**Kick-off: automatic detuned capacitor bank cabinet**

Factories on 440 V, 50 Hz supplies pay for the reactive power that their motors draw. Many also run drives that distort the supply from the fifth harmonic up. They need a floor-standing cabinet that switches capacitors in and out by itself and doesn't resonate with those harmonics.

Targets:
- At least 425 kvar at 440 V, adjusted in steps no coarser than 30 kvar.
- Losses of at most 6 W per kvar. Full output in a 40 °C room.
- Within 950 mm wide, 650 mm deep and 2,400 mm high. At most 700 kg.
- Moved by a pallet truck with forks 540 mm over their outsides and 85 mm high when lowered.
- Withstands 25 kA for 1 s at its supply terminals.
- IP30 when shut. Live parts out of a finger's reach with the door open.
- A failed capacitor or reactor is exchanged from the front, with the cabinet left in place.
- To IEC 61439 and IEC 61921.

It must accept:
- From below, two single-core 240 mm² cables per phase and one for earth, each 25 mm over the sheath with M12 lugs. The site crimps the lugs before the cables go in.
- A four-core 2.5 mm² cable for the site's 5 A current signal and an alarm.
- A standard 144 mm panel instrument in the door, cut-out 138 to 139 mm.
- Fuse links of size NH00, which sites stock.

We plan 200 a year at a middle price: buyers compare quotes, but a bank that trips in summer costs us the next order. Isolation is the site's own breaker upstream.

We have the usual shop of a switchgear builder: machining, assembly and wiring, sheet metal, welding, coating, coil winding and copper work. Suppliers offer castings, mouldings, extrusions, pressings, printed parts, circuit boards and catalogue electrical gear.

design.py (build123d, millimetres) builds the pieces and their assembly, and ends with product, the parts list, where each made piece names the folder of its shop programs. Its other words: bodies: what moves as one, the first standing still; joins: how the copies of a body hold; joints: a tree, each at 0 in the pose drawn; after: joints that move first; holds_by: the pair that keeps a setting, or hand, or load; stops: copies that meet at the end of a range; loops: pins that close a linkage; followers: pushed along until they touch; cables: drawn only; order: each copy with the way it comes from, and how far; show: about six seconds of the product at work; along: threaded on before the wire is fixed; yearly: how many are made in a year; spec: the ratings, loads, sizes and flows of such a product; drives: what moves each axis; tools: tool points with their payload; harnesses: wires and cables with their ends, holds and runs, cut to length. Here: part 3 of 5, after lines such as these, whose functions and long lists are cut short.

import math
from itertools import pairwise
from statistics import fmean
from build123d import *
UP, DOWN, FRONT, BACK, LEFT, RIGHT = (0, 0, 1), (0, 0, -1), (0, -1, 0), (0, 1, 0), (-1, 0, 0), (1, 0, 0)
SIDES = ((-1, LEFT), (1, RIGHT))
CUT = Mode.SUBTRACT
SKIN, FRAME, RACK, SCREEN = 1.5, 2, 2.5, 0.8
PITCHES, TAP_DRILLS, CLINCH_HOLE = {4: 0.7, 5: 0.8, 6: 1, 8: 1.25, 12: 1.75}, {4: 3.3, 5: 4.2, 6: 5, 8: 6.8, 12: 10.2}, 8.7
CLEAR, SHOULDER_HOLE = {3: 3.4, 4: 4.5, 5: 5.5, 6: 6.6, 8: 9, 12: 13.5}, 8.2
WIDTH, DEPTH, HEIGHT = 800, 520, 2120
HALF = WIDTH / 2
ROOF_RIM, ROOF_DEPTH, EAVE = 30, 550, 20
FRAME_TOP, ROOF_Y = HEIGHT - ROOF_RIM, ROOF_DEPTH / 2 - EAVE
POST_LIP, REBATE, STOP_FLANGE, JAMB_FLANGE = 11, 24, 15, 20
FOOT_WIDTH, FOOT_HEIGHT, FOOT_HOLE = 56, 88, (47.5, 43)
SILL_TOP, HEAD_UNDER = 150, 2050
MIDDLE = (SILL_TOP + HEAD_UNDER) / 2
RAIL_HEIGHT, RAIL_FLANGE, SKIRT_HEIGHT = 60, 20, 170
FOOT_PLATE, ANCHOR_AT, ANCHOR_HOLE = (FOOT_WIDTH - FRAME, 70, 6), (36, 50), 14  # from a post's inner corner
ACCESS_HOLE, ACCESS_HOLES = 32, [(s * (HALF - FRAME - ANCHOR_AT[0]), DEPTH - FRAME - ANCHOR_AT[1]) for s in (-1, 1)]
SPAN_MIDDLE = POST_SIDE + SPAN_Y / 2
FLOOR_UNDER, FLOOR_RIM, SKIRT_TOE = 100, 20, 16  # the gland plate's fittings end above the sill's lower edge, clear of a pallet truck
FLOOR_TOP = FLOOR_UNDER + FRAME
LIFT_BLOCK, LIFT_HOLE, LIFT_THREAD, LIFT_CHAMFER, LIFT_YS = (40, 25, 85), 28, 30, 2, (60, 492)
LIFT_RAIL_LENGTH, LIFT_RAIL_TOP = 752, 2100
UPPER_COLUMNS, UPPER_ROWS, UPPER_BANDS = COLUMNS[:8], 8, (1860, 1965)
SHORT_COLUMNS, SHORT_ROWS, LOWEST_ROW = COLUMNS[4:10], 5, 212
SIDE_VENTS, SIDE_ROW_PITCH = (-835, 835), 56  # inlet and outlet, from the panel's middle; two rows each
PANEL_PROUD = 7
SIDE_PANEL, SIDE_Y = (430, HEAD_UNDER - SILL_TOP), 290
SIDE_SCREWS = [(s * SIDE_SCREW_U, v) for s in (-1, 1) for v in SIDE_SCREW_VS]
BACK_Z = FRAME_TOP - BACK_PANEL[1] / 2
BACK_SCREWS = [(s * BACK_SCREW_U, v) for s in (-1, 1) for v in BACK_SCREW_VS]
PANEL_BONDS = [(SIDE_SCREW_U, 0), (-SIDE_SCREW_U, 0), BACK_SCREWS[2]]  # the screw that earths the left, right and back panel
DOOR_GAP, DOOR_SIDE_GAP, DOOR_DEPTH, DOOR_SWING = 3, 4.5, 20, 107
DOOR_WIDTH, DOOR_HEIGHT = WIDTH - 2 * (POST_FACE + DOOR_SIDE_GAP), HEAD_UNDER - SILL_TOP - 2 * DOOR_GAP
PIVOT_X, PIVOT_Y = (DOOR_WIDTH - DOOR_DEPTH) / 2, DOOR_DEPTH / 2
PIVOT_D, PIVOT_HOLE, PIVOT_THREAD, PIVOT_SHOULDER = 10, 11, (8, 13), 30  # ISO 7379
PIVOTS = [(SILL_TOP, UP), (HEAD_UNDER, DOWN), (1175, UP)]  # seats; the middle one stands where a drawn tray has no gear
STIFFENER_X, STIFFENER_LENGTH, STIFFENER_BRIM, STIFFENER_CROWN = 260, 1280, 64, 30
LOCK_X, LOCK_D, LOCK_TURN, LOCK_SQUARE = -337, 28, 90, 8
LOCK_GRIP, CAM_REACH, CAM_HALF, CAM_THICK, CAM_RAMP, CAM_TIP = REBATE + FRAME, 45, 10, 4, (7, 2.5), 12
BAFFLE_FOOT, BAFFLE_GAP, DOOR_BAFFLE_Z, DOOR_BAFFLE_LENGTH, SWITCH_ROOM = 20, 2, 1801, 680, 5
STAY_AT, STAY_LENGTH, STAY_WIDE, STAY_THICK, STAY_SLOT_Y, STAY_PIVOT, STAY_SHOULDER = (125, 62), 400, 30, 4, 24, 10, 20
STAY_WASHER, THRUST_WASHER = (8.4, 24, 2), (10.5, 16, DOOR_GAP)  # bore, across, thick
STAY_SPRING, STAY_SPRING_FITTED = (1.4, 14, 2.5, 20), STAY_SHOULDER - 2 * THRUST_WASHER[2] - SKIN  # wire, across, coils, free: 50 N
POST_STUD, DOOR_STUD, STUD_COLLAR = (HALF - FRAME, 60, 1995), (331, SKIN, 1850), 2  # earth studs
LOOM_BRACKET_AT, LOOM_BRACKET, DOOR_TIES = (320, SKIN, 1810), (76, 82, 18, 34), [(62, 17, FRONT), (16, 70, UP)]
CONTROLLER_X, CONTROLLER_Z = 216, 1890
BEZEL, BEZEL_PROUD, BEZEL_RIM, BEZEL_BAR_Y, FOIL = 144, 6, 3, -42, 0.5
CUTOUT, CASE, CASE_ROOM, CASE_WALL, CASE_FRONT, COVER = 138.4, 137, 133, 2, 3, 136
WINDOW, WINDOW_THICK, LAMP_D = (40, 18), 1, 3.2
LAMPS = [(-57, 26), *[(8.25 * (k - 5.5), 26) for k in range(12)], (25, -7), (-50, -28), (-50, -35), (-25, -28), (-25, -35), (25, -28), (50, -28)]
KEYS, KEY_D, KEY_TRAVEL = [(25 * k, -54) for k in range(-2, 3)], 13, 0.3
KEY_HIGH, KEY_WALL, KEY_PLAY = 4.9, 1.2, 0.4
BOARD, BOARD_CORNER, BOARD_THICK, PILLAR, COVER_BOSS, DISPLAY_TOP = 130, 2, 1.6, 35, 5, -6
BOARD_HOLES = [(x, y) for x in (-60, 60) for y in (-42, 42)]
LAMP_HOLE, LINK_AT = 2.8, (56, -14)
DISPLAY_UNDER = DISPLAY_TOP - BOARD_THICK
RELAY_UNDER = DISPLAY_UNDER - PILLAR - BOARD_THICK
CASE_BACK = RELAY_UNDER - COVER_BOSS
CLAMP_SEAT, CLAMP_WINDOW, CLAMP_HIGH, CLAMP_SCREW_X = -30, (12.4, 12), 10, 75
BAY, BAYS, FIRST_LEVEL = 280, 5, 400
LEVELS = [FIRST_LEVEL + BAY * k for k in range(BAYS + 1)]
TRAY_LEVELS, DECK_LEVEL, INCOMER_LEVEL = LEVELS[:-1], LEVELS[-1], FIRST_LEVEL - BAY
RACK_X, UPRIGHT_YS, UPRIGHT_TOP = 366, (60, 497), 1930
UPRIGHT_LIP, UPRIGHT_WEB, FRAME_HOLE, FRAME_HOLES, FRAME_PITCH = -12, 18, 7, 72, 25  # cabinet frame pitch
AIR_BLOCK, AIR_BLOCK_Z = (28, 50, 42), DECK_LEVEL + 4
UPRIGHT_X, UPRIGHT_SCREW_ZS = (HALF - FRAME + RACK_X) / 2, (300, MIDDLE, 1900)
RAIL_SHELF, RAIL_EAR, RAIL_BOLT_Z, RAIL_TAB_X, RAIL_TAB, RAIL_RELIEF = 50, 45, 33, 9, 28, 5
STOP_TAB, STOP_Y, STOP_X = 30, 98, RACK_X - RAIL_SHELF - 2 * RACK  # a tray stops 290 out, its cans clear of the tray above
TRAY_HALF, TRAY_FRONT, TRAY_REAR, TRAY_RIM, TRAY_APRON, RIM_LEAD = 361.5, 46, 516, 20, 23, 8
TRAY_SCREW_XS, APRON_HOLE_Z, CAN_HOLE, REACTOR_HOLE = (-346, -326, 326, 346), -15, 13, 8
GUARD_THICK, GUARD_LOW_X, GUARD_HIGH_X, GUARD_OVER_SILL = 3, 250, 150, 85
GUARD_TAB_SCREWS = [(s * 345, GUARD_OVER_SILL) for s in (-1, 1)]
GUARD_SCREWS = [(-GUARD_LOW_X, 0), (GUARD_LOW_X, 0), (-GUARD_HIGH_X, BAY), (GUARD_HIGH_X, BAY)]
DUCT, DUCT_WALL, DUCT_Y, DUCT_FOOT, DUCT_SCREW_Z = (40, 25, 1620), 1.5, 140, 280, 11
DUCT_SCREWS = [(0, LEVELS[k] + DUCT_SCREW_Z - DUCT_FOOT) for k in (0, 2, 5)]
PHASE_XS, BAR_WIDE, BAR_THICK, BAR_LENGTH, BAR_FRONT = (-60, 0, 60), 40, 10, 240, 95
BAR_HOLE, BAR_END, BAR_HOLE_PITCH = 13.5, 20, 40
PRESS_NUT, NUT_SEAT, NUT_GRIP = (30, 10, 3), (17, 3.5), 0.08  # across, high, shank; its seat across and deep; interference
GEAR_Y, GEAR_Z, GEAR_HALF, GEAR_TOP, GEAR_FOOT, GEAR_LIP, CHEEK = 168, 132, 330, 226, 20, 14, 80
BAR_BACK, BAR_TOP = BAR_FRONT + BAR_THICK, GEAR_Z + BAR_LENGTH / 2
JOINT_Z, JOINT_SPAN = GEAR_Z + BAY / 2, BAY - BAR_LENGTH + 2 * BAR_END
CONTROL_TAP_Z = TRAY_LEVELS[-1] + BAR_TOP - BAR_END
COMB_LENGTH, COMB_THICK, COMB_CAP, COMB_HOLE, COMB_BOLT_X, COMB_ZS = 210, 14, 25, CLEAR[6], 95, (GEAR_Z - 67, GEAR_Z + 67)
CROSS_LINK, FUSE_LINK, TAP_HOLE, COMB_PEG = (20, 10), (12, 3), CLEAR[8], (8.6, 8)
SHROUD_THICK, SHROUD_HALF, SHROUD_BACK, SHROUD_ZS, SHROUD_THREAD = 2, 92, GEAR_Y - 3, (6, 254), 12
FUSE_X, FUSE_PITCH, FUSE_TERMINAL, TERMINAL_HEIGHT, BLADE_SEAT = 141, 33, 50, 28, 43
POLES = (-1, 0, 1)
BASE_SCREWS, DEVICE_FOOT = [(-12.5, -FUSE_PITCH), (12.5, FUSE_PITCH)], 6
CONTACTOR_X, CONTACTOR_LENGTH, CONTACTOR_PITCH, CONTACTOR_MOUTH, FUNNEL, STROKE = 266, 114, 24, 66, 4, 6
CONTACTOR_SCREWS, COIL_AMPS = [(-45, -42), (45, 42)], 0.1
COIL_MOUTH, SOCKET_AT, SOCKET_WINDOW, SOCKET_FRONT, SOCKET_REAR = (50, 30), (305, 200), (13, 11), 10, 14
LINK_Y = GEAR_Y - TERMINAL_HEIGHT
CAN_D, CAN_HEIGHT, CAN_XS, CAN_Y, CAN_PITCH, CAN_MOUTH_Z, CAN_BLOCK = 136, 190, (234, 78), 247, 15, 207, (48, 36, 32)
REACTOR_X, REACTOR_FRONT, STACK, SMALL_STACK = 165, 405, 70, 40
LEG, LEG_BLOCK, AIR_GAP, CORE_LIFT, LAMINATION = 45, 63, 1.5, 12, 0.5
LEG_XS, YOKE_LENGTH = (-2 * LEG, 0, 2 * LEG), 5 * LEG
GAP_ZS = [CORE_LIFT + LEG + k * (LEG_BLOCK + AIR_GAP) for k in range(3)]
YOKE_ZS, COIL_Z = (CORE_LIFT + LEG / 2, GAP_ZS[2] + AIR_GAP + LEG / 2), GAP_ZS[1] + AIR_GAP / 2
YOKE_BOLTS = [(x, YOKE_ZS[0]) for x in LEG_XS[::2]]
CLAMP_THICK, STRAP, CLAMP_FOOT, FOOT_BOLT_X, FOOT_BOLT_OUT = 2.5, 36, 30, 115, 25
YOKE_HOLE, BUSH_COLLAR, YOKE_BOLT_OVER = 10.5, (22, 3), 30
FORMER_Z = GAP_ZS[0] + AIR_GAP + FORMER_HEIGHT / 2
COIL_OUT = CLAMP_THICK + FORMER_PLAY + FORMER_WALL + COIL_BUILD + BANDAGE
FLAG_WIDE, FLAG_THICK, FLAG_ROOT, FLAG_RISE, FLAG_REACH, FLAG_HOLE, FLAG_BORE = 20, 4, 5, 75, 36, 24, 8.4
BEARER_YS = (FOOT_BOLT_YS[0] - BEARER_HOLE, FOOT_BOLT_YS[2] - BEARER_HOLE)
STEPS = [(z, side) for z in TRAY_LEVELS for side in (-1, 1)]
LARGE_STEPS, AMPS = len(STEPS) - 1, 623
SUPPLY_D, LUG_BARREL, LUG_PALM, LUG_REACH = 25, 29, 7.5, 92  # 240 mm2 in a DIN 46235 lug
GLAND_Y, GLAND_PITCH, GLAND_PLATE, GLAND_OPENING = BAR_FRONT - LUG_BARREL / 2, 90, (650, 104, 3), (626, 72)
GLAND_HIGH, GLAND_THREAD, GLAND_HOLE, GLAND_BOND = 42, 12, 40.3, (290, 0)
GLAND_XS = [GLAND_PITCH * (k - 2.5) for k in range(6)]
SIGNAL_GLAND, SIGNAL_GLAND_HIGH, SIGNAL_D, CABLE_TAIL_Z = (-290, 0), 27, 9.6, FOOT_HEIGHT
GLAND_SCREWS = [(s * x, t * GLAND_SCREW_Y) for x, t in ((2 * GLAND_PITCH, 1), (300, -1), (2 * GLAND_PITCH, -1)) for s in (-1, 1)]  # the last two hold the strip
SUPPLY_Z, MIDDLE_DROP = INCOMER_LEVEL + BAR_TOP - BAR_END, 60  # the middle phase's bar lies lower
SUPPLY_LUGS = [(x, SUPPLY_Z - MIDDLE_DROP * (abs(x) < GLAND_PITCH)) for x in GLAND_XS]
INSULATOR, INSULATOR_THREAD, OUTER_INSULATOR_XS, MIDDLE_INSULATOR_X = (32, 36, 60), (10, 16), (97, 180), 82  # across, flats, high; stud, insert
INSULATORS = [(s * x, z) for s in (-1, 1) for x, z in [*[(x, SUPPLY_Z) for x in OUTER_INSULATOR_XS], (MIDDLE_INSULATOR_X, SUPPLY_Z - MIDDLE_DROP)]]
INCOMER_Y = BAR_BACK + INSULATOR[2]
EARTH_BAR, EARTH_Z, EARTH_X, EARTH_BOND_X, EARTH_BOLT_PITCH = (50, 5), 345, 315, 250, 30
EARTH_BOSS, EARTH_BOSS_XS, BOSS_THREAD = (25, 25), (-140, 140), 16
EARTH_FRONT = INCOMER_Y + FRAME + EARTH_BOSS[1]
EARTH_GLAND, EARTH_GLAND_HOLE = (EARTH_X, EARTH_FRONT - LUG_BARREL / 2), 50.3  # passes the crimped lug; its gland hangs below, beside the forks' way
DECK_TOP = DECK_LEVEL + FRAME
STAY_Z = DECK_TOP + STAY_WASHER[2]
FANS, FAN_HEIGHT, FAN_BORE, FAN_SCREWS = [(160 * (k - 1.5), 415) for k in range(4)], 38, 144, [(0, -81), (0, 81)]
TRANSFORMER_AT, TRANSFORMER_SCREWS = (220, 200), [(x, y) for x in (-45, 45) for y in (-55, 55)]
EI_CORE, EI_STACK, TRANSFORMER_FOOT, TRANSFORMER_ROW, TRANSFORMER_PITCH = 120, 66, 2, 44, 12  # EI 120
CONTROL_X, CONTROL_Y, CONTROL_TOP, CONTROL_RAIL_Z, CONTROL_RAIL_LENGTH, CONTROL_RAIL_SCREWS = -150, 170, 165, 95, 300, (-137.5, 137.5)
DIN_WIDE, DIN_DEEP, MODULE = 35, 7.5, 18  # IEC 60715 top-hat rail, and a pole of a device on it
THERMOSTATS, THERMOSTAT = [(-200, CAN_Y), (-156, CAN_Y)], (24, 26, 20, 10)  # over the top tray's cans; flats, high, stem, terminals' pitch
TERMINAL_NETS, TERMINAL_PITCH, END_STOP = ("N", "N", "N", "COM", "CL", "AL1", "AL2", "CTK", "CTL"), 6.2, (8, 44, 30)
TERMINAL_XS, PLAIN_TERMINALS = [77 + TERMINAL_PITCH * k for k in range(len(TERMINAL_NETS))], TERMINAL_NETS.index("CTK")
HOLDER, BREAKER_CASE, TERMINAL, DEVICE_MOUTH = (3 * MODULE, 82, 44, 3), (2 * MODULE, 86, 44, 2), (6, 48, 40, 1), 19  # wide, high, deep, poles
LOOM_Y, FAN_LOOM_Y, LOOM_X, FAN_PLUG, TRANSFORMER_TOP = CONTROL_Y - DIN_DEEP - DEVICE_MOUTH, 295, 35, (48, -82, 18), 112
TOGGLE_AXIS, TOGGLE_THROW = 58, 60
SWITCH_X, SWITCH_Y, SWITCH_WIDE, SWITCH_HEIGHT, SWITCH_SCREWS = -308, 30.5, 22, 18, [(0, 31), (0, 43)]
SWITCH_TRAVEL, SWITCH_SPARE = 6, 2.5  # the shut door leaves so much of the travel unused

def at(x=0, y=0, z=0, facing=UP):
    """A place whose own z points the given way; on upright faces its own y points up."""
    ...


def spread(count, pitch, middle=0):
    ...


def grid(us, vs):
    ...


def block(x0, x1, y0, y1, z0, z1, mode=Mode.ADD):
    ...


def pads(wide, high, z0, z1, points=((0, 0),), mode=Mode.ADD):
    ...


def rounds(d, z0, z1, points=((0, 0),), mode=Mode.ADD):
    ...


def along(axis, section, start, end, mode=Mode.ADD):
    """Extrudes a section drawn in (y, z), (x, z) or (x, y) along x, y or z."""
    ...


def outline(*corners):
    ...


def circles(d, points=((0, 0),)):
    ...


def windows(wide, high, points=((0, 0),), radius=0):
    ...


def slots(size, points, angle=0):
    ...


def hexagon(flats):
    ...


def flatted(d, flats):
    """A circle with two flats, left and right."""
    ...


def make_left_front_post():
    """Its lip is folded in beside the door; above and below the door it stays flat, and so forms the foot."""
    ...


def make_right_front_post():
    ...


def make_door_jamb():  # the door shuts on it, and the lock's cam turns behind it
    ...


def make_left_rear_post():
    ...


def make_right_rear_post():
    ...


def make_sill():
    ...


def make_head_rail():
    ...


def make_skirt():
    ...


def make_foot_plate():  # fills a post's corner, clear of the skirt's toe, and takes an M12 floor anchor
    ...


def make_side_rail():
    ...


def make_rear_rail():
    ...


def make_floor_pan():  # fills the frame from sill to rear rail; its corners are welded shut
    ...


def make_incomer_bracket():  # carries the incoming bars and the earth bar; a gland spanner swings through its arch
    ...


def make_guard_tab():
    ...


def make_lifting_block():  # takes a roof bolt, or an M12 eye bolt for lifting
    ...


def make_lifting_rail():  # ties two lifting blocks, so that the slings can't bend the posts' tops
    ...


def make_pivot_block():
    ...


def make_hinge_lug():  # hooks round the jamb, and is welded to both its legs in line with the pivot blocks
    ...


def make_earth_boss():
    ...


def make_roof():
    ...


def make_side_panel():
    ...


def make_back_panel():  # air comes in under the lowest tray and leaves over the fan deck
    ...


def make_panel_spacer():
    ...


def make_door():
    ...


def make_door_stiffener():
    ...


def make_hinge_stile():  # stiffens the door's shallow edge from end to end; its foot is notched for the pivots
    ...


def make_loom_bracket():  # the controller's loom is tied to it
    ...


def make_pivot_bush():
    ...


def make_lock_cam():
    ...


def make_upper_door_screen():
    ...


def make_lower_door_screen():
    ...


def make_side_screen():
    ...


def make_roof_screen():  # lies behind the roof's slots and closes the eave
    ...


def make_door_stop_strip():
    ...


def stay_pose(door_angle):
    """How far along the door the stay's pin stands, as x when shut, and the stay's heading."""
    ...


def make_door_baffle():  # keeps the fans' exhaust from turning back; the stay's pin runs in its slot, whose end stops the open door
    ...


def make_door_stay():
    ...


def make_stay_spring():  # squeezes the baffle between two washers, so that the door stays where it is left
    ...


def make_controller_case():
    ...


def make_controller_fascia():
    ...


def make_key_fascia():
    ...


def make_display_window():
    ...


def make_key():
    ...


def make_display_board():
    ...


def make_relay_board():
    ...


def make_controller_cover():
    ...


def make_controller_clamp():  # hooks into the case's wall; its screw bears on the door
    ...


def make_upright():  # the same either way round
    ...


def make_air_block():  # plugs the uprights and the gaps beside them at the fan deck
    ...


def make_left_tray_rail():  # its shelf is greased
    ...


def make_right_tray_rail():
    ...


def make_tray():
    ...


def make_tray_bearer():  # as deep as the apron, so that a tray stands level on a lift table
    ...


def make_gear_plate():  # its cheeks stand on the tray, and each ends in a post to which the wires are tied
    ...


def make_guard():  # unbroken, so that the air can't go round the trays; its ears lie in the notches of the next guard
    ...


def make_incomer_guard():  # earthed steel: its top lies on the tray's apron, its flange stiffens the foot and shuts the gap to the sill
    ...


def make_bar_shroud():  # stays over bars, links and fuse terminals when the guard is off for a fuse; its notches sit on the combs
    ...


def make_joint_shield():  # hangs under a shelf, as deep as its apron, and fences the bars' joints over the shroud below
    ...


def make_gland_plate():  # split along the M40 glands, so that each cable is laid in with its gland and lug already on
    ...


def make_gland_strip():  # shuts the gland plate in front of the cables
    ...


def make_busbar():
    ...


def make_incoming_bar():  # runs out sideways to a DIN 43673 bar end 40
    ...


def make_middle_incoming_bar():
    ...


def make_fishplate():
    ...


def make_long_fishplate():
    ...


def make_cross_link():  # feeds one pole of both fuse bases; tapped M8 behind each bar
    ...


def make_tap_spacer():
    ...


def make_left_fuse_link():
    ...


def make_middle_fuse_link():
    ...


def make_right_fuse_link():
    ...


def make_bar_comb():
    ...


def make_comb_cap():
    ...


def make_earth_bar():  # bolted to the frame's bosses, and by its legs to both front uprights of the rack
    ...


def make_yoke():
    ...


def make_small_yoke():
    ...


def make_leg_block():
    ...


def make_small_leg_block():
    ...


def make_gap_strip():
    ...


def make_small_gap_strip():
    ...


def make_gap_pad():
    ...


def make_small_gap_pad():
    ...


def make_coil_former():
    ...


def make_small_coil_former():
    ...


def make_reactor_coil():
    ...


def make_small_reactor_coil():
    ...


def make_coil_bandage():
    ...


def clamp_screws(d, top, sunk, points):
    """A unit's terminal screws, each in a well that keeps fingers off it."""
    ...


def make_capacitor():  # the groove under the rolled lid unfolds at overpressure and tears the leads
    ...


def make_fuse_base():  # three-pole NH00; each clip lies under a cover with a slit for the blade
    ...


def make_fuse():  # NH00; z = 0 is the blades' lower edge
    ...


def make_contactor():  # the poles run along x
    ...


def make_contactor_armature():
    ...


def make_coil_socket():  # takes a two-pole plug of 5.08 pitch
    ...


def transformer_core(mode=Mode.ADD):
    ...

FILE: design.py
def make_transformer_core():
    with BuildPart() as part:
        along("z", windows(EI_CORE, 126, radius=5), 0, TRANSFORMER_FOOT)
        transformer_core()
        rounds(5.8, 0, TRANSFORMER_FOOT, TRANSFORMER_SCREWS, CUT)
    return part.part


def make_control_transformer():  # the wound bobbin, with a row of terminals at each end
    low, rows = TRANSFORMER_FOOT + EI_CORE / 6, spread(2, 2 * TRANSFORMER_ROW)
    high, wide, deep = low + EI_CORE / 2, 2 * EI_CORE / 3, EI_STACK + EI_CORE / 3
    with BuildPart() as part:
        along("z", windows(wide - 4, deep - 4, radius=16), low, high)
        for z in (low, high - 2):
            along("z", windows(wide - 2, deep, radius=4), z, z + 2)
        pads(4 * TRANSFORMER_PITCH, 16, high, TRANSFORMER_TOP, grid([0], rows))
        for y, poles in zip(rows, (2, 3)):
            pads(6, 6, TRANSFORMER_TOP - 1, TRANSFORMER_TOP, grid(spread(poles, TRANSFORMER_PITCH), [y]), CUT)
        transformer_core(CUT)
    return part.part


def make_din_rail():  # IEC 60715, 35 x 7.5
    lip, trough = DIN_WIDE / 2, 13.5
    half = [(trough, 0), (trough, DIN_DEEP - 1), (lip, DIN_DEEP - 1), (lip, DIN_DEEP), (trough - 1, DIN_DEEP), (trough - 1, 1)]
    with BuildPart() as part:
        along("x", outline(*half, *[(-u, v) for u, v in half[::-1]]), -CONTROL_RAIL_LENGTH / 2, CONTROL_RAIL_LENGTH / 2)
        along("z", slots((15, 5.3), grid(spread(12, 25), [0])), 0, 1, CUT)
    return part.part


def rail_device(wide, high, deep, poles=0):
    """A body with a DIN foot, whose floor is z = 0, and a wire mouth at each end of each pole."""
    pads(wide, high, -5, deep)
    pads(wide, DIN_WIDE + 0.3, -1.2, 0, mode=CUT)
    pads(wide, DIN_WIDE - 2.4, -5, -1.2, mode=CUT)
    if poles:
        pads(4, 2, DEVICE_MOUTH - 3, DEVICE_MOUTH + 3, grid(spread(poles, wide / poles), spread(2, high)), CUT)


def make_control_fuse_holder():
    with BuildPart() as part:
        rail_device(*HOLDER)
        pads(17, 45, 44, 62, grid(spread(3, MODULE), [0]))
        pads(13, 4, 62, 66, grid(spread(3, MODULE), [18]))  # grips of the fuse carriers
        clamp_screws(6, 44, 4, grid(spread(3, MODULE), spread(2, 64)))
    return part.part


def make_control_breaker():
    with BuildPart() as part:
        rail_device(*BREAKER_CASE)
        pads(2 * MODULE, 45, 44, 68)
        clamp_screws(6, 44, 4, grid(spread(2, MODULE), spread(2, 66)))
        along("x", circles(14.2, [(0, TOGGLE_AXIS)]), -14.1, 14.1, CUT)
        for turn in spread(5, TOGGLE_THROW / 4):
            with Locations(Location((0, 0, TOGGLE_AXIS), (turn, 0, 0))):
                pads(28.2, 4, 0, 20, mode=CUT)
    return part.part


def make_breaker_toggle():
    with BuildPart() as part:
        along("x", circles(14), -14, 14)
        pads(28, 4, 0, 20)
    return part.part


def make_thermostat():  # screws through the fan deck; the bimetal in its stem lies in the capacitors' air
    flats, high, stem, pitch = THERMOSTAT
    with BuildPart() as part:
        along("z", hexagon(flats), 0, 6)
        rounds(flats - 1, 6, high)
        rounds(8, -8, 0)
        rounds(6.5, -stem, -8)
        pads(4, 6, high - 1, high, grid(spread(2, pitch), [0]), CUT)
    return part.part


def make_terminal_block():
    with BuildPart() as part:
        rail_device(*TERMINAL)
        rounds(4.2, TERMINAL[2] - 8, TERMINAL[2], grid([0], spread(2, 24)), CUT)
        pads(3, 2, TERMINAL[2] - 15, TERMINAL[2], mode=CUT)
    return part.part


def make_signal_terminal():  # shorts the current transformer before the controller is unplugged
    with BuildPart() as part:
        add(make_terminal_block())
        pads(4, 10, TERMINAL[2] - 15, TERMINAL[2] + 6)
    return part.part


def terminal_bridge(net):  # joins the blocks of one net
    poles = TERMINAL_NETS.count(net)
    with BuildPart() as part:
        pads(poles * TERMINAL_PITCH - 1, 4, 0, 5)
        pads(3.04, 2.04, -15, 0, grid(spread(poles, TERMINAL_PITCH), [0]))
    return part.part


def make_end_stop():
    with BuildPart() as part:
        rail_device(*END_STOP)
    return part.part


def make_door_switch():
    axis = [(0, SWITCH_HEIGHT / 2)]
    with BuildPart() as part:
        block(-SWITCH_WIDE / 2, SWITCH_WIDE / 2, 0, 48, 0, SWITCH_HEIGHT)
        along("y", circles(8.1, axis), 0, 12, CUT)
        along("y", circles(12.2, axis), 12, 16 + SWITCH_TRAVEL, CUT)
        rounds(4.4, 0, SWITCH_HEIGHT, SWITCH_SCREWS, CUT)
    return part.part


def make_door_switch_plunger():
    axis = [(0, SWITCH_HEIGHT / 2)]
    with BuildPart() as part:
        along("y", circles(8, axis), SKIN + SWITCH_SPARE - SWITCH_Y, 12 + SWITCH_TRAVEL)
        along("y", circles(12, axis), 12 + SWITCH_TRAVEL, 16 + SWITCH_TRAVEL)
    return part.part


def make_key_switch():
    with BuildPart() as part:
        pads(6, 6, 0, 3.5)
        rounds(3.6, 2 - KEY_TRAVEL, 3.5, mode=CUT)
    return part.part


def make_key_switch_plunger():
    with BuildPart() as part:
        rounds(3.5, 2, 8)
    return part.part


def make_light_pipe():  # z = 0 is the underside of its head
    with BuildPart() as part:
        rounds(LAMP_D, 0, FOIL + 0.3)
        fillet(part.edges().sort_by(Axis.Z)[-1], 0.3)
        rounds(LAMP_HOLE + 0.08, -9.5, 0)
    return part.part


def make_wiring_duct():
    wide, deep, long = DUCT
    with BuildPart() as part:
        block(-wide / 2, wide / 2, 0, long, 0, deep)
        block(DUCT_WALL - wide / 2, wide / 2 - DUCT_WALL, 0, long, DUCT_WALL, deep, CUT)
        pads(wide, 8, 6, deep, grid([0], spread(long // 40, 40, long / 2)), CUT)
        rounds(CLEAR[4], 0, DUCT_WALL, DUCT_SCREWS, CUT)
    return part.part


def make_duct_lid():
    wide, deep, long = DUCT
    with BuildPart() as part:
        block(-wide / 2 - 1, wide / 2 + 1, 0, long, deep - 4, deep + DUCT_WALL)
        block(-wide / 2, wide / 2, 0, long, deep - 4, deep, CUT)
    return part.part


def make_lock_housing():
    end = 0.2 - LOCK_GRIP
    with BuildPart() as part:
        rounds(LOCK_D, 0, 5)
        fillet(part.edges().sort_by(Axis.Z)[-1], 4)
        along("z", flatted(22, 20), end, 0)
        rounds(16, -8, 5, mode=CUT)
        rounds(12, end, -8, mode=CUT)
        along("z", circles(17) & outline((-9, 1.5), (-9, -9), (1.5, -9), (1.5, 1.5)), end, end + 4, CUT)  # quarter-turn stop
    return part.part


def make_lock_insert():  # for an 8 mm square key
    end = 0.2 - LOCK_GRIP - CAM_THICK
    with BuildPart() as part:
        pads(LOCK_SQUARE, LOCK_SQUARE, -5, 4)
        chamfer(part.edges().group_by(Axis.Z)[-1], 1)
        rounds(15.8, -8, -5)
        rounds(11.9, -LOCK_GRIP, -8)
        block(-8, 0, -1.5, 1.5, -LOCK_GRIP, 4 - LOCK_GRIP)
        pads(LOCK_SQUARE, LOCK_SQUARE, end, -LOCK_GRIP)
        rounds(5, end, end + 12, mode=CUT)
    return part.part


def make_grommet():
    with BuildPart() as part:
        barb = ((12.4, -FRAME), (13.1, -FRAME), (12, -8))
        revolve(Plane.XZ * outline((10.5, 2), (14.5, 2), (14.5, 0), (12.4, 0), *barb, (10.5, -8)), Axis.Z)
    return part.part


def make_floor_plug():
    r = ACCESS_HOLE / 2
    with BuildPart() as part:
        barb = ((r - 0.1, -FRAME), (r + 0.5, -FRAME), (r - 0.6, -9))
        revolve(Plane.XZ * outline((0, 1.5), (r + 2, 1.5), (r + 2, 0), (r - 0.1, 0), *barb, (r - 1.5, -9), (r - 1.5, 0), (0, 0)), Axis.Z)
    return part.part


def make_bar_insulator():
    (across, flats, high), (stud, insert) = INSULATOR, INSULATOR_THREAD
    with BuildPart() as part:
        rounds(across, 0, high)
        along("z", hexagon(flats), high / 3, 2 * high / 3)
        rounds(8, -stud, 0)
        rounds(8, high - insert, high, mode=CUT)
    return part.part


def gland(thread, flats, high, cable):  # its seal closes on the cable
    with BuildPart() as part:
        rounds(flats - 3, 0, high)
        chamfer(part.edges().sort_by(Axis.Z)[-1], flats / 10)
        along("z", hexagon(flats), 0, 6)
        along("z", hexagon(flats), high / 3, 2 * high / 3)
        rounds(thread, -GLAND_THREAD, 0)
        rounds(0.7 * thread, -GLAND_THREAD, high - 8, mode=CUT)
        Hole(cable / 2)
    return part.part


def make_supply_lug():  # DIN 46235, 240 mm2 for M12, as crimped on its conductor; its palm lies on z = 0
    r, palm, neck, barrel = LUG_BARREL / 2, 42, 22, 42
    with BuildPart() as part:
        along("z", windows(palm, 2 * neck, radius=6), 0, LUG_PALM)
        along("y", circles(LUG_BARREL, [(0, r)]), -LUG_REACH, -neck)
        along("x", outline((-neck, LUG_PALM), (-neck, LUG_BARREL + 1), (-barrel, LUG_BARREL + 1)), -palm, palm, CUT)
        for crimp in (6, 22):
            along("y", Pos(0, r) * (circles(LUG_BARREL + 1) - hexagon(24.8)), crimp - LUG_REACH, crimp + 12 - LUG_REACH, CUT)
        rounds(13, 0, LUG_PALM, mode=CUT)
    return part.part


# ---------------------------------------------------------------- fasteners

HEXAGONS = {6: (10, 4, 5.2), 8: (13, 5.3, 6.8), 12: (18, 7.5, 10.8), 5: (8, 3.5, 4.7)}  # flats, head, nut
CAPTIVE_WASHERS = {5: (14, 1.2), 6: (14, 1.5), 8: (18, 2), 12: (29, 3)}
SPRING_WASHERS = {4: (9, 1), 5: (11, 1.2)}
BUTTON_HEADS = {5: (9.5, 2.75, 3), 6: (10.5, 3.3, 4)}
PAN_HEADS = {3: (5.6, 2.4), 4: (8, 3.1)}


def hex_bolt(d, length, washer=False):
    """The length counts from under the head, through the washer."""
    flats, head, _ = HEXAGONS[d]
    across, seat = CAPTIVE_WASHERS[d] if washer else (0, 0)
    with BuildPart() as part:
        along("z", hexagon(flats), seat, seat + head)
        if washer:
            rounds(across, 0, seat)
        rounds(d, seat - length, 0)
    return part.part


def washer_teeth(d):
    across, thick = CAPTIVE_WASHERS[d]
    with Locations((0, 0, thick / 2)), PolarLocations(across / 2, 10):
        Box(2, 2, thick, mode=CUT)


def bond_bolt(d, length):  # its washer's teeth bite into what it earths
    with BuildPart() as part:
        add(hex_bolt(d, length, True))
        washer_teeth(d)
    return part.part


def sprung(screw, d, length):  # a captive conical washer locks it
    across, thick = SPRING_WASHERS[d]
    with BuildPart() as part:
        add(Pos(0, 0, thick) * screw(d, length))
        rounds(across, 0, thick)
    return part.part


def make_panel_bond_screw():  # its washer's teeth bite through the paint
    across, thick = CAPTIVE_WASHERS[5]
    with BuildPart() as part:
        add(Pos(0, 0, thick) * button_screw(5, 14))
        rounds(across, 0, thick)
        washer_teeth(5)
    return part.part

def button_screw(d, length):
    across, high, key = BUTTON_HEADS[d]
    with BuildPart() as part:
        with BuildSketch(Plane.XZ):
            with BuildLine():
                Polyline((0.7 * key, high), (0, high), (0, -length), (d / 2, -length), (d / 2, 0), (across / 2, 0), (across / 2, 0.5))
                RadiusArc((0.7 * key, high), (across / 2, 0.5), across / 2)
            make_face()
        revolve(axis=Axis.Z)
        along("z", hexagon(key), high / 3, high, CUT)
    return part.part


def make_stop_screw():  # ISO 4762
    with BuildPart() as part:
        rounds(13, 0, 8)
        rounds(8, -10, 0)
        along("z", hexagon(6), 4, 8, CUT)
    return part.part


def pan_screw(d, length):
    across, high = PAN_HEADS[d]
    with BuildPart() as part:
        rounds(across, 0, high)
        chamfer(part.edges().sort_by(Axis.Z)[-1], 0.3 * d)
        rounds(d, -length, 0)
        pads(0.9 * d, 0.2 * d, high / 2, high, mode=CUT)
        pads(0.2 * d, 0.9 * d, high / 2, high, mode=CUT)
    return part.part


def nut(d, flats=None, high=None, washer=False):
    across, seat = CAPTIVE_WASHERS[d] if washer else (0, 0)
    with BuildPart() as part:
        along("z", hexagon(flats or HEXAGONS[d][0]), seat, seat + (high or HEXAGONS[d][2]))
        if washer:
            rounds(across, 0, seat)
        Hole(d / 2)
    return part.part


def ring(bore, across, z0, z1):
    with BuildPart() as part:
        rounds(across, z0, z1)
        Hole(bore / 2)
    return part.part


def flat_washer(bore, across, thick):
    return ring(bore, across, 0, thick)


def make_clinch_nut():
    with BuildPart() as part:
        rounds(11, 0, 4)
        rounds(CLINCH_HOLE, -0.9, 0)
        Hole(3)
    return part.part


def make_bar_nut():  # its knurled shank is pressed into the bar; at 70 N m its face bears on the copper with 61 MPa
    across, high, shank = PRESS_NUT
    with BuildPart() as part:
        rounds(across, 0, high)
        rounds(NUT_SEAT[0] + NUT_GRIP, -shank, 0)
        Hole(6)
    return part.part


def shoulder_screw(shoulder):  # ISO 7379; z = 0 is the shoulder's seat
    (d, long), across, high, key = PIVOT_THREAD, 16, 7, 5
    with BuildPart() as part:
        rounds(d, -long, 0)
        rounds(PIVOT_D, 0, shoulder)
        rounds(across, shoulder, shoulder + high)
        along("z", hexagon(key), shoulder + high / 2, shoulder + high, CUT)
    return part.part


def yoke_bush(stack):  # dowels the yoke to its clamp, and keeps bolts and clamps from forming a shorted turn
    with BuildPart() as part:
        rounds(BUSH_COLLAR[0], 0, BUSH_COLLAR[1])
        rounds(YOKE_HOLE - 0.2, 0.5 - stack - 2 * CLAMP_THICK, 0)
        Hole(4.1)
    return part.part


def make_earth_stud():
    with BuildPart() as part:
        rounds(12, 0, STUD_COLLAR)
        rounds(6, STUD_COLLAR, 16)
    return part.part


def make_earth_nut():
    with BuildPart() as part:
        rounds(12, 0, 0.8)
        along("z", hexagon(10), 0.8, 6)
        Hole(3)
    return part.part


def make_board_pillar():
    with BuildPart() as part:
        along("z", hexagon(5.5), 0, PILLAR)
        rounds(3, -6, 0)
        rounds(3, PILLAR - 10, PILLAR, mode=CUT)
    return part.part


# ---------------------------------------------------------------- assembly

if __name__ == "__main__":
    half_turn = Rot(0, 0, 180)
    flanks = lambda x, y, z: [Pos(-x, y, z), Pos(x, y, z) * half_turn]
    on = lambda places, points, z=0, facing=UP: [place * at(u, v, z, facing) for place in places for u, v in points]
    copies = lambda piece, places: [place * piece for place in places]

    door = at(0, 0, MIDDLE, FRONT)
    lock = at(LOCK_X, 0, MIDDLE, FRONT)
    controller = at(CONTROLLER_X, 0, CONTROLLER_Z, FRONT)
    clamps = [controller, controller * half_turn]
    pivots = [at(PIVOT_X, PIVOT_Y, z, way) for z, way in PIVOTS]
    stay = at(*STAY_AT, STAY_Z) * Rot(0, 0, stay_pose(0)[1])
    bonds = [at(*POST_STUD, LEFT), at(*DOOR_STUD, BACK)]
    sides = [at(s * (HALF + PANEL_PROUD), SIDE_Y, MIDDLE, way) for s, way in SIDES]
    back = at(0, DEPTH + PANEL_PROUD, BACK_Z, BACK)
    panels = list(zip([*sides, back], (SIDE_SCREWS, SIDE_SCREWS, BACK_SCREWS), PANEL_BONDS))
    roof_seats = [p for y in LIFT_YS for p in flanks(HALF - FRAME - LIFT_HOLE, y, HEIGHT)]
    entry = at(0, GLAND_Y, FLOOR_TOP)
    earth = at(0, EARTH_FRONT, EARTH_Z, FRONT)
    stay_pin = stay * at(STAY_LENGTH, 0, 0, DOWN)
    corners = [Pos(s * (HALF - FRAME), y, FOOT_PLATE[2] / 2) * Rot(tip, 90 + 90 * s, 0) for y, tip in ((FRAME, 0), (DEPTH - FRAME, 180)) for s in (-1, 1)]
    supplies = [*[at(x, BAR_FRONT, z, FRONT) for x, z in SUPPLY_LUGS], earth * Pos(EARTH_X, 0)]
    ducts = [at(s * RACK_X, DUCT_Y, DUCT_FOOT, way) for s, way in SIDES]
    guards = [at(0, TRAY_FRONT, z - BAY + APRON_HOLE_Z, FRONT) for z in LEVELS]
    comb_zs = [z + v for z in TRAY_LEVELS for v in COMB_ZS]
    comb_bolts = [(s * COMB_BOLT_X, z) for z in comb_zs for s in (-1, 1)]
    taps = [(x, z + GEAR_Z - pole * FUSE_PITCH) for z in TRAY_LEVELS for x, pole in zip(PHASE_XS, POLES)]
    fishplates = [at(x, BAR_FRONT, z - BAY + JOINT_Z, FRONT) for z in TRAY_LEVELS for x in PHASE_XS]
    long_fishplate = fishplates.pop(1) * Pos(0, -MIDDLE_DROP / 2)
    bar_ends = [(x, SUPPLY_Z - MIDDLE_DROP * (x == 0)) for x in PHASE_XS]
    bar_ends += [(x, z) for level in TRAY_LEVELS for z in spread(2, BAR_LENGTH - 2 * BAR_END, level + GEAR_Z) for x in PHASE_XS]
    gear = [at(0, GEAR_Y, z + GEAR_Z, FRONT) * Rot(0, 0, 90 - 90 * side) for z, side in STEPS]
    bases, contactors = on(gear, [(FUSE_X, 0)]), on(gear, [(CONTACTOR_X, 0)])
    fuses = on(bases, grid([0], spread(3, FUSE_PITCH)), BLADE_SEAT)
    cans = [at(side * x, CAN_Y, z + FRAME) for z, side in STEPS for x in CAN_XS][:-1]
    stacks = [STACK] * LARGE_STEPS + [SMALL_STACK]
    cores = [at(side * REACTOR_X, REACTOR_FRONT + stack / 2, z + FRAME) for (z, side), stack in zip(STEPS, stacks)]
    large, small = cores[:LARGE_STEPS], cores[LARGE_STEPS:]
    cheeks = [core * turn * Pos(0, -stack / 2, 0) for core, stack in zip(cores, stacks) for turn in (Rot(), half_turn)]
    piled = lambda places, xs, zs: [place * Pos(x, 0, z) for place in places for z in zs for x in xs]
    yoke_seats = lambda faces: [face * at(x, -CLAMP_THICK, z, FRONT) for face in faces for x, z in YOKE_BOLTS]
    flags = [face * Pos(x, -COIL_OUT, COIL_Z) * Rot(0, turn, 0) for face in cheeks[::2] for turn in (180, 0) for x in LEG_XS]
    lugs = [face * Pos(x, -COIL_OUT - FLAG_HOLE, COIL_Z + z) for face in cheeks[::2] for z in (FLAG_THICK - FLAG_RISE, FLAG_RISE) for x in LEG_XS]
    fans = [at(x, y, DECK_TOP) for x, y in FANS]
    transformer = at(*TRANSFORMER_AT, DECK_TOP)
    switch = at(SWITCH_X, SWITCH_Y, DECK_TOP)
    plugs = lambda x: [*[at(x, y + UPRIGHT_WEB - RACK - AIR_BLOCK[1] / 2, AIR_BLOCK_Z - AIR_BLOCK[2] / 2) for y in UPRIGHT_YS],
                       at(x, UPRIGHT_YS[0] + UPRIGHT_WEB, AIR_BLOCK_Z, BACK)]
    rail = at(CONTROL_X, CONTROL_Y, DECK_TOP + CONTROL_RAIL_Z, FRONT)
    bridged = lambda net: rail * Pos(fmean(x for x, own in zip(TERMINAL_XS, TERMINAL_NETS) if own == net), 0, DIN_DEEP + TERMINAL[2])

    assembly = Compound(children=[
        at(0, 0, FLOOR_UNDER) * make_floor_pan(),  # Floor pan-1
        at(-HALF) * make_left_front_post(),  # Left front post-1
        at(HALF) * make_right_front_post(),  # Right front post-1
        *copies(make_door_jamb(), [Pos(-HALF, REBATE, MIDDLE), Pos(HALF, REBATE, MIDDLE) * Rot(0, 180, 0)]),  # Door jamb
        at(-HALF, DEPTH) * make_left_rear_post(),  # Left rear post-1
        at(HALF, DEPTH) * make_right_rear_post(),  # Right rear post-1
        at(0, 0, SILL_TOP) * make_sill(),  # Sill-1
        at(0, 0, HEAD_UNDER) * make_head_rail(),  # Head rail-1
        *copies(make_skirt(), flanks(HALF, SPAN_MIDDLE, 0)),  # Skirt
        *copies(make_foot_plate(), corners),  # Foot plate
        *copies(make_floor_plug(), [at(x, y, FLOOR_TOP) for x, y in ACCESS_HOLES]),  # Floor plug
        *copies(make_side_rail(), flanks(HALF, SPAN_MIDDLE, FRAME_TOP)),  # Side rail
        *copies(make_rear_rail(), [at(0, DEPTH, z) for z in (FOOT_HEIGHT + RAIL_HEIGHT, FRAME_TOP)]),  # Rear rail
        at(0, INCOMER_Y, FLOOR_TOP) * make_incomer_bracket(),  # Incomer bracket-1
        *copies(make_guard_tab(), [at(x, TRAY_FRONT, FLOOR_TOP) for x, _ in GUARD_TAB_SCREWS]),  # Guard tab
        *copies(make_lifting_block(), [p for y in LIFT_YS for p in flanks(HALF - FRAME, y, HEIGHT - SKIN)]),  # Lifting block
        *copies(make_lifting_rail(), [at(0, y, LIFT_RAIL_TOP) * turn * Pos(0, LIFT_BLOCK[1] / 2) for y, turn in zip(LIFT_YS, (Rot(), half_turn))]),  # Lifting rail
        *copies(make_pivot_block(), [p * Pos(0, 0, -FRAME) for p in pivots[:2]]),  # Pivot block
        pivots[2] * make_hinge_lug(),  # Hinge lug-1
        *copies(make_earth_boss(), on([earth], grid(EARTH_BOSS_XS, [0]), EARTH_BOSS[1], DOWN)),  # Earth boss
        *copies(make_earth_stud(), bonds),  # Earth stud
        *copies(make_earth_nut(), [p * Pos(0, 0, STUD_COLLAR + 1) for p in bonds]),  # Earth nut
        *copies(make_clinch_nut(), [at(s * (HALF - FOOT_HOLE[0]), FRAME, FOOT_HOLE[1], BACK) for s in (-1, 1)]),  # Plinth nut
        at((SKIN - DOOR_WIDTH) / 2, REBATE, MIDDLE, FRONT) * make_door_stop_strip(),  # Door stop strip-1

        at(0, ROOF_Y, HEIGHT) * make_roof(),  # Roof-1
        at(0, SKIN - EAVE, FRAME_TOP) * make_roof_screen(),  # Roof screen-1
        *copies(hex_bolt(12, 20), roof_seats[:-1]),  # Roof bolt
        roof_seats[-1] * bond_bolt(12, 25),  # Roof bond bolt-1
        *copies(make_side_panel(), sides),  # Side panel
        *copies(make_side_screen(), on(sides, grid([0], SIDE_VENTS), -SKIN - SCREEN)),  # Side screen
        back * make_back_panel(),  # Back panel-1
        *copies(make_panel_spacer(), on(sides, SIDE_SCREWS, -PANEL_PROUD) + on([back], BACK_SCREWS, -PANEL_PROUD)),  # Panel spacer
        *copies(button_screw(5, 12), [panel * at(*point) for panel, points, bond in panels for point in points if point != bond]),  # Panel screw
        *copies(make_panel_bond_screw(), [panel * at(*bond) for panel, _, bond in panels]),  # Panel bond screw

        door * make_door(),  # Door-1
        *copies(make_door_stiffener(), [at(s * STIFFENER_X, SKIN, MIDDLE, BACK) for s in (-1, 1)]),  # Door stiffener
        at(0, SKIN, MIDDLE) * make_hinge_stile(),  # Hinge stile-1
        *copies(make_pivot_bush(), [p * Pos(0, 0, DOOR_GAP + SKIN) for p in pivots]),  # Pivot bush
        *copies(flat_washer(*THRUST_WASHER), [pivots[0], stay * Pos(0, 0, STAY_THICK), stay_pin, stay_pin * Pos(0, 0, THRUST_WASHER[2] + SKIN)]),  # Thrust washer
        stay_pin * Pos(0, 0, STAY_SHOULDER - STAY_SPRING_FITTED) * make_stay_spring(),  # Stay spring-1
        *copies(shoulder_screw(PIVOT_SHOULDER), pivots),  # Pivot screw
        at(*STAY_AT, DECK_TOP) * flat_washer(*STAY_WASHER),  # Stay washer-1
        stay * make_door_stay(),  # Door stay-1
        at(*STAY_AT, STAY_Z) * shoulder_screw(STAY_PIVOT),  # Stay screw-1
        stay_pin * shoulder_screw(STAY_SHOULDER),  # Stay slide screw-1
        *copies(nut(PIVOT_THREAD[0], washer=True), [stay * Pos(STAY_LENGTH, 0, STAY_THICK), at(*STAY_AT, DECK_LEVEL, DOWN)]),  # Stay nut
        at(0, SKIN + SCREEN, UPPER_BANDS[0], FRONT) * make_upper_door_screen(),  # Upper door screen-1
        at(0, SKIN + SCREEN, LOWEST_ROW, FRONT) * make_lower_door_screen(),  # Lower door screen-1
        at(0, SKIN, DOOR_BAFFLE_Z, BACK) * make_door_baffle(),  # Door baffle-1
        at(*LOOM_BRACKET_AT) * make_loom_bracket(),  # Loom bracket-1
        lock * make_lock_housing(),  # Lock housing-1
        lock * make_lock_insert(),  # Lock insert-1
        lock * at(0, 0, -SKIN, DOWN) * nut(22, 27, 5),  # Lock nut-1
        lock * Pos(0, 0, -LOCK_GRIP - CAM_THICK) * make_lock_cam(),  # Lock cam-1
        lock * at(0, 0, -LOCK_GRIP - CAM_THICK, DOWN) * hex_bolt(5, 8, True),  # Cam screw-1

        controller * make_controller_case(),  # Controller case-1
        controller * Pos(0, 0, BEZEL_PROUD - FOIL) * make_controller_fascia(),  # Controller fascia-1
        controller * Pos(0, 0, BEZEL_PROUD - FOIL) * make_key_fascia(),  # Key fascia-1
        controller * Pos(0, 0, BEZEL_PROUD - FOIL - WINDOW_THICK) * make_display_window(),  # Display window-1
        *copies(make_light_pipe(), on([controller], LAMPS, BEZEL_PROUD - FOIL)),  # Light pipe
        *copies(make_key(), on([controller], KEYS, CASE_FRONT - KEY_PLAY)),  # Key
        *copies(make_key_switch(), on([controller], KEYS, DISPLAY_TOP)),  # Key switch
        *copies(make_key_switch_plunger(), on([controller], KEYS, DISPLAY_TOP)),  # Key switch plunger
        *copies(ring(3, 4, -5, 0), on([controller], BOARD_HOLES, DISPLAY_TOP, DOWN)),  # Case insert
        controller * Pos(0, 0, DISPLAY_UNDER) * make_display_board(),  # Display board-1
        *copies(make_board_pillar(), on([controller], BOARD_HOLES, DISPLAY_UNDER, DOWN)),  # Board pillar
        controller * Pos(0, 0, RELAY_UNDER) * make_relay_board(),  # Relay board-1
        controller * Pos(0, 0, CASE_BACK) * make_controller_cover(),  # Controller cover-1
        *copies(pan_screw(3, 16), on([controller], BOARD_HOLES, CASE_BACK - CASE_WALL, DOWN)),  # Cover screw
        *copies(make_controller_clamp(), [p * Pos(0, 0, CLAMP_SEAT) for p in clamps]),  # Controller clamp
        *copies(ring(4, 5, -6, 0), on(clamps, [(CLAMP_SCREW_X, 0)], CLAMP_SEAT + CLAMP_HIGH)),  # Clamp insert
        *copies(pan_screw(4, 40), on(clamps, [(CLAMP_SCREW_X, 0)], -SKIN - 40, DOWN)),  # Clamp screw

        *copies(make_upright(), [at(s * UPRIGHT_X, y, FLOOR_UNDER + FLOOR_RIM) for s in (-1, 1) for y in UPRIGHT_YS]),  # Upright
        *copies(make_air_block(), plugs(-UPRIGHT_X) + plugs(UPRIGHT_X)),  # Air block
        *copies(button_screw(6, 10), [at(s * HALF, y, z, way) for s, way in SIDES for y, z in grid(UPRIGHT_YS, UPRIGHT_SCREW_ZS)]),  # Upright screw
        *copies(make_left_tray_rail(), [at(-RACK_X, 0, z) for z in LEVELS]),  # Left tray rail
        *copies(make_right_tray_rail(), [at(RACK_X, 0, z) for z in LEVELS]),  # Right tray rail
        *copies(make_stop_screw(), [at(-s * STOP_X, STOP_Y, z + APRON_HOLE_Z, way) for z in TRAY_LEVELS for s, way in SIDES[::-1]]),  # Stop screw
        *copies(button_screw(6, 10), [at(-s * (RACK_X - RACK), y, z + RAIL_BOLT_Z, way) for s, way in SIDES[::-1] for y, z in grid(UPRIGHT_YS, LEVELS)]),  # Rail bolt
        *copies(make_wiring_duct(), ducts),  # Wiring duct
        *copies(make_duct_lid(), ducts),  # Duct lid
        *copies(sprung(pan_screw, 4, 5), on(ducts, DUCT_SCREWS, DUCT_WALL)),  # Duct screw
        guards[0] * make_incomer_guard(),  # Incomer guard-1
        *copies(make_guard(), guards[1:]),  # Guard
        *copies(make_bar_shroud(), [at(0, 0, z) for z in TRAY_LEVELS]),  # Bar shroud
        *copies(button_screw(5, 12), [at(0, BAR_FRONT - COMB_CAP - SHROUD_THICK, z + COMB_ZS[1], FRONT) for z in TRAY_LEVELS]),  # Shroud screw
        *copies(button_screw(5, 10), on(guards[:1], GUARD_SCREWS[2:], FRAME) + on(guards[1:], GUARD_SCREWS, GUARD_THICK)),  # Guard screw
        *copies(make_panel_bond_screw(), on(guards[:1], GUARD_TAB_SCREWS, FRAME)),  # Guard bond screw

        entry * make_gland_plate(),  # Gland plate-1
        entry * make_gland_strip(),  # Gland strip-1
        *copies(button_screw(5, 10), on([entry], GLAND_SCREWS, GLAND_PLATE[2])),  # Gland plate screw
        *copies(gland(40, 46, GLAND_HIGH, SUPPLY_D), on([entry], grid(GLAND_XS, [0]), GLAND_PLATE[2])),  # Power gland
        *copies(nut(40, 50, 7), on([entry], grid(GLAND_XS, [0]), 0, DOWN)),  # Power gland nut
        at(*EARTH_GLAND, FLOOR_UNDER, DOWN) * gland(50, 55, GLAND_HIGH, SUPPLY_D),  # Earth gland-1
        at(*EARTH_GLAND, FLOOR_TOP) * nut(50, 60, 8),  # Earth gland nut-1
        entry * at(*SIGNAL_GLAND, GLAND_PLATE[2]) * gland(20, 24, SIGNAL_GLAND_HIGH, SIGNAL_D),  # Signal gland-1
        entry * at(*SIGNAL_GLAND, 0, DOWN) * nut(20, 26, 6),  # Signal gland nut-1
        at(0, EARTH_FRONT, EARTH_Z) * make_earth_bar(),  # Earth bar-1
        *copies(hex_bolt(8, 20, True), on([earth], grid(EARTH_BOSS_XS, [0]), -EARTH_BAR[1], DOWN)),  # Earth bar bolt
        *copies(hex_bolt(8, 16, True), [at(-s * (RACK_X - EARTH_BAR[1]), UPRIGHT_YS[0], z, way)
                                        for s, way in SIDES[::-1] for z in spread(2, EARTH_BOLT_PITCH, EARTH_Z)]),  # Rack earth bolt
        *copies(bond_bolt(12, 35), [entry * at(*GLAND_BOND, 0, DOWN), earth * at(EARTH_BOND_X, 0, -EARTH_BAR[1], DOWN)]),  # Bond bolt
        *copies(nut(12, washer=True), [entry * at(*GLAND_BOND, GLAND_PLATE[2]), earth * Pos(EARTH_BOND_X, 0)]),  # Bond nut
        *copies(make_bar_insulator(), [at(x, INCOMER_Y, z, FRONT) for x, z in INSULATORS]),  # Bar insulator
        *copies(make_incoming_bar(), [at(0, BAR_BACK, SUPPLY_Z, FRONT) * turn for turn in (half_turn, Rot())]),  # Incoming bar
        at(0, BAR_BACK, SUPPLY_Z - MIDDLE_DROP, FRONT) * make_middle_incoming_bar(),  # Middle incoming bar-1
        *copies(hex_bolt(8, 25, True), [at(x, BAR_FRONT, z, FRONT) for x, z in INSULATORS]),  # Insulator bolt
        *copies(make_supply_lug(), supplies),  # Supply lug
        *copies(hex_bolt(12, 40, True), on(supplies, [(0, 0)], LUG_PALM)),  # Supply bolt
        *copies(make_fishplate(), fishplates),  # Fishplate
        long_fishplate * make_long_fishplate(),  # Long fishplate-1
        *copies(hex_bolt(12, 35, True), [at(x, BAR_FRONT - BAR_THICK, z, FRONT) for x, z in bar_ends[:-3]]),  # Fishplate bolt
        *copies(make_bar_nut(), [*[at(x, BAR_BACK, z, BACK) for x, z in bar_ends + SUPPLY_LUGS], earth * at(EARTH_X, 0, -EARTH_BAR[1], DOWN)]),  # Bar nut

        *copies(make_tray(), [at(0, 0, z) for z in TRAY_LEVELS]),  # Tray
        *copies(make_tray_bearer(), [at(0, y, z) for z in TRAY_LEVELS for y in BEARER_YS]),  # Tray bearer
        *copies(make_gear_plate(), [at(0, GEAR_Y, z) for z in TRAY_LEVELS]),  # Gear plate
        *copies(make_joint_shield(), [at(0, 0, z) for z in LEVELS[1:]]),  # Joint shield
        *copies(bond_bolt(6, 12), [at(x, TRAY_FRONT, z + APRON_HOLE_Z, FRONT) for z in LEVELS for x in TRAY_SCREW_XS]),  # Tray bolt
        *copies(make_bar_comb(), [at(0, GEAR_Y, z) for z in comb_zs]),  # Bar comb
        *copies(make_comb_cap(), [at(0, BAR_FRONT, z, FRONT) for z in comb_zs]),  # Comb cap
        *copies(hex_bolt(6, 105, True), [at(x, BAR_FRONT - COMB_CAP, z, FRONT) for x, z in comb_bolts]),  # Comb bolt
        *copies(make_busbar(), [at(x, BAR_BACK, z + GEAR_Z, FRONT) for z in TRAY_LEVELS for x in PHASE_XS]),  # Busbar
        *copies(make_cross_link(), [at(0, LINK_Y, z, FRONT) for _, z in taps]),  # Cross link
        *copies(make_tap_spacer(), [at(x, BAR_BACK, z, BACK) for x, z in taps]),  # Tap spacer
        *copies(hex_bolt(8, 50, True), [at(x, BAR_FRONT, z, FRONT) for x, z in taps]),  # Tap bolt
        *copies(hex_bolt(12, 30, True), [at(x, BAR_FRONT, CONTROL_TAP_Z, FRONT) for x in PHASE_XS]),  # Control tap bolt

        *copies(make_fuse_base(), bases),  # Fuse base
        *copies(make_fuse(), fuses[:-3]),  # Fuse
        *copies(make_fuse(), fuses[-3:]),  # Small fuse
        *copies(hex_bolt(8, 25, True), on(bases, grid([-FUSE_TERMINAL], spread(3, FUSE_PITCH)), TERMINAL_HEIGHT + CROSS_LINK[1])),  # Cross link bolt
        *copies(hex_bolt(8, 16, True), on(bases, grid([FUSE_TERMINAL], spread(3, FUSE_PITCH)), TERMINAL_HEIGHT + FUSE_LINK[1])),  # Fuse link bolt
        *copies(make_left_fuse_link(), on(bases, [(FUSE_TERMINAL, -FUSE_PITCH)], TERMINAL_HEIGHT)),  # Left fuse link
        *copies(make_middle_fuse_link(), on(bases, [(FUSE_TERMINAL, 0)], TERMINAL_HEIGHT)),  # Middle fuse link

        *copies(make_right_fuse_link(), on(bases, [(FUSE_TERMINAL, FUSE_PITCH)], TERMINAL_HEIGHT)),  # Right fuse link
        *copies(make_contactor(), contactors),  # Contactor
        *copies(make_contactor_armature(), contactors),  # Contactor armature
        *copies(button_screw(5, 12), on(bases, BASE_SCREWS, DEVICE_FOOT)),  # Fuse base screw
        *copies(sprung(button_screw, 5, 12), on(contactors, CONTACTOR_SCREWS, DEVICE_FOOT)),  # Contactor screw
        *copies(make_coil_socket(), [at(side * SOCKET_AT[0], GEAR_Y, z + SOCKET_AT[1], FRONT) for z, side in STEPS]),  # Coil socket
        *copies(make_capacitor(), cans),  # Capacitor
        *copies(nut(12, washer=True), [p * at(0, 0, -FRAME, DOWN) for p in cans]),  # Capacitor nut

        *copies(make_yoke(), piled(large, [0], YOKE_ZS)),  # Yoke
        *copies(make_small_yoke(), piled(small, [0], YOKE_ZS)),  # Small yoke
        *copies(make_leg_block(), piled(large, LEG_XS, [z + AIR_GAP for z in GAP_ZS[:2]])),  # Leg block
        *copies(make_small_leg_block(), piled(small, LEG_XS, [z + AIR_GAP for z in GAP_ZS[:2]])),  # Small leg block
        *copies(make_gap_strip(), piled(large, [0], GAP_ZS[::2])),  # Gap strip
        *copies(make_small_gap_strip(), piled(small, [0], GAP_ZS[::2])),  # Small gap strip
        *copies(make_gap_pad(), piled(large, LEG_XS, GAP_ZS[1:2])),  # Gap pad
        *copies(make_small_gap_pad(), piled(small, LEG_XS, GAP_ZS[1:2])),  # Small gap pad
        *copies(make_coil_former(), piled(large, LEG_XS, [FORMER_Z])),  # Coil former
        *copies(make_small_coil_former(), piled(small, LEG_XS, [FORMER_Z])),  # Small coil former
        *copies(make_reactor_coil(), piled(large, LEG_XS, [COIL_Z])),  # Reactor coil
        *copies(make_small_reactor_coil(), piled(small, LEG_XS, [COIL_Z])),  # Small reactor coil
        *copies(make_coil_bandage(), piled(large, LEG_XS, [COIL_Z])),  # Coil bandage
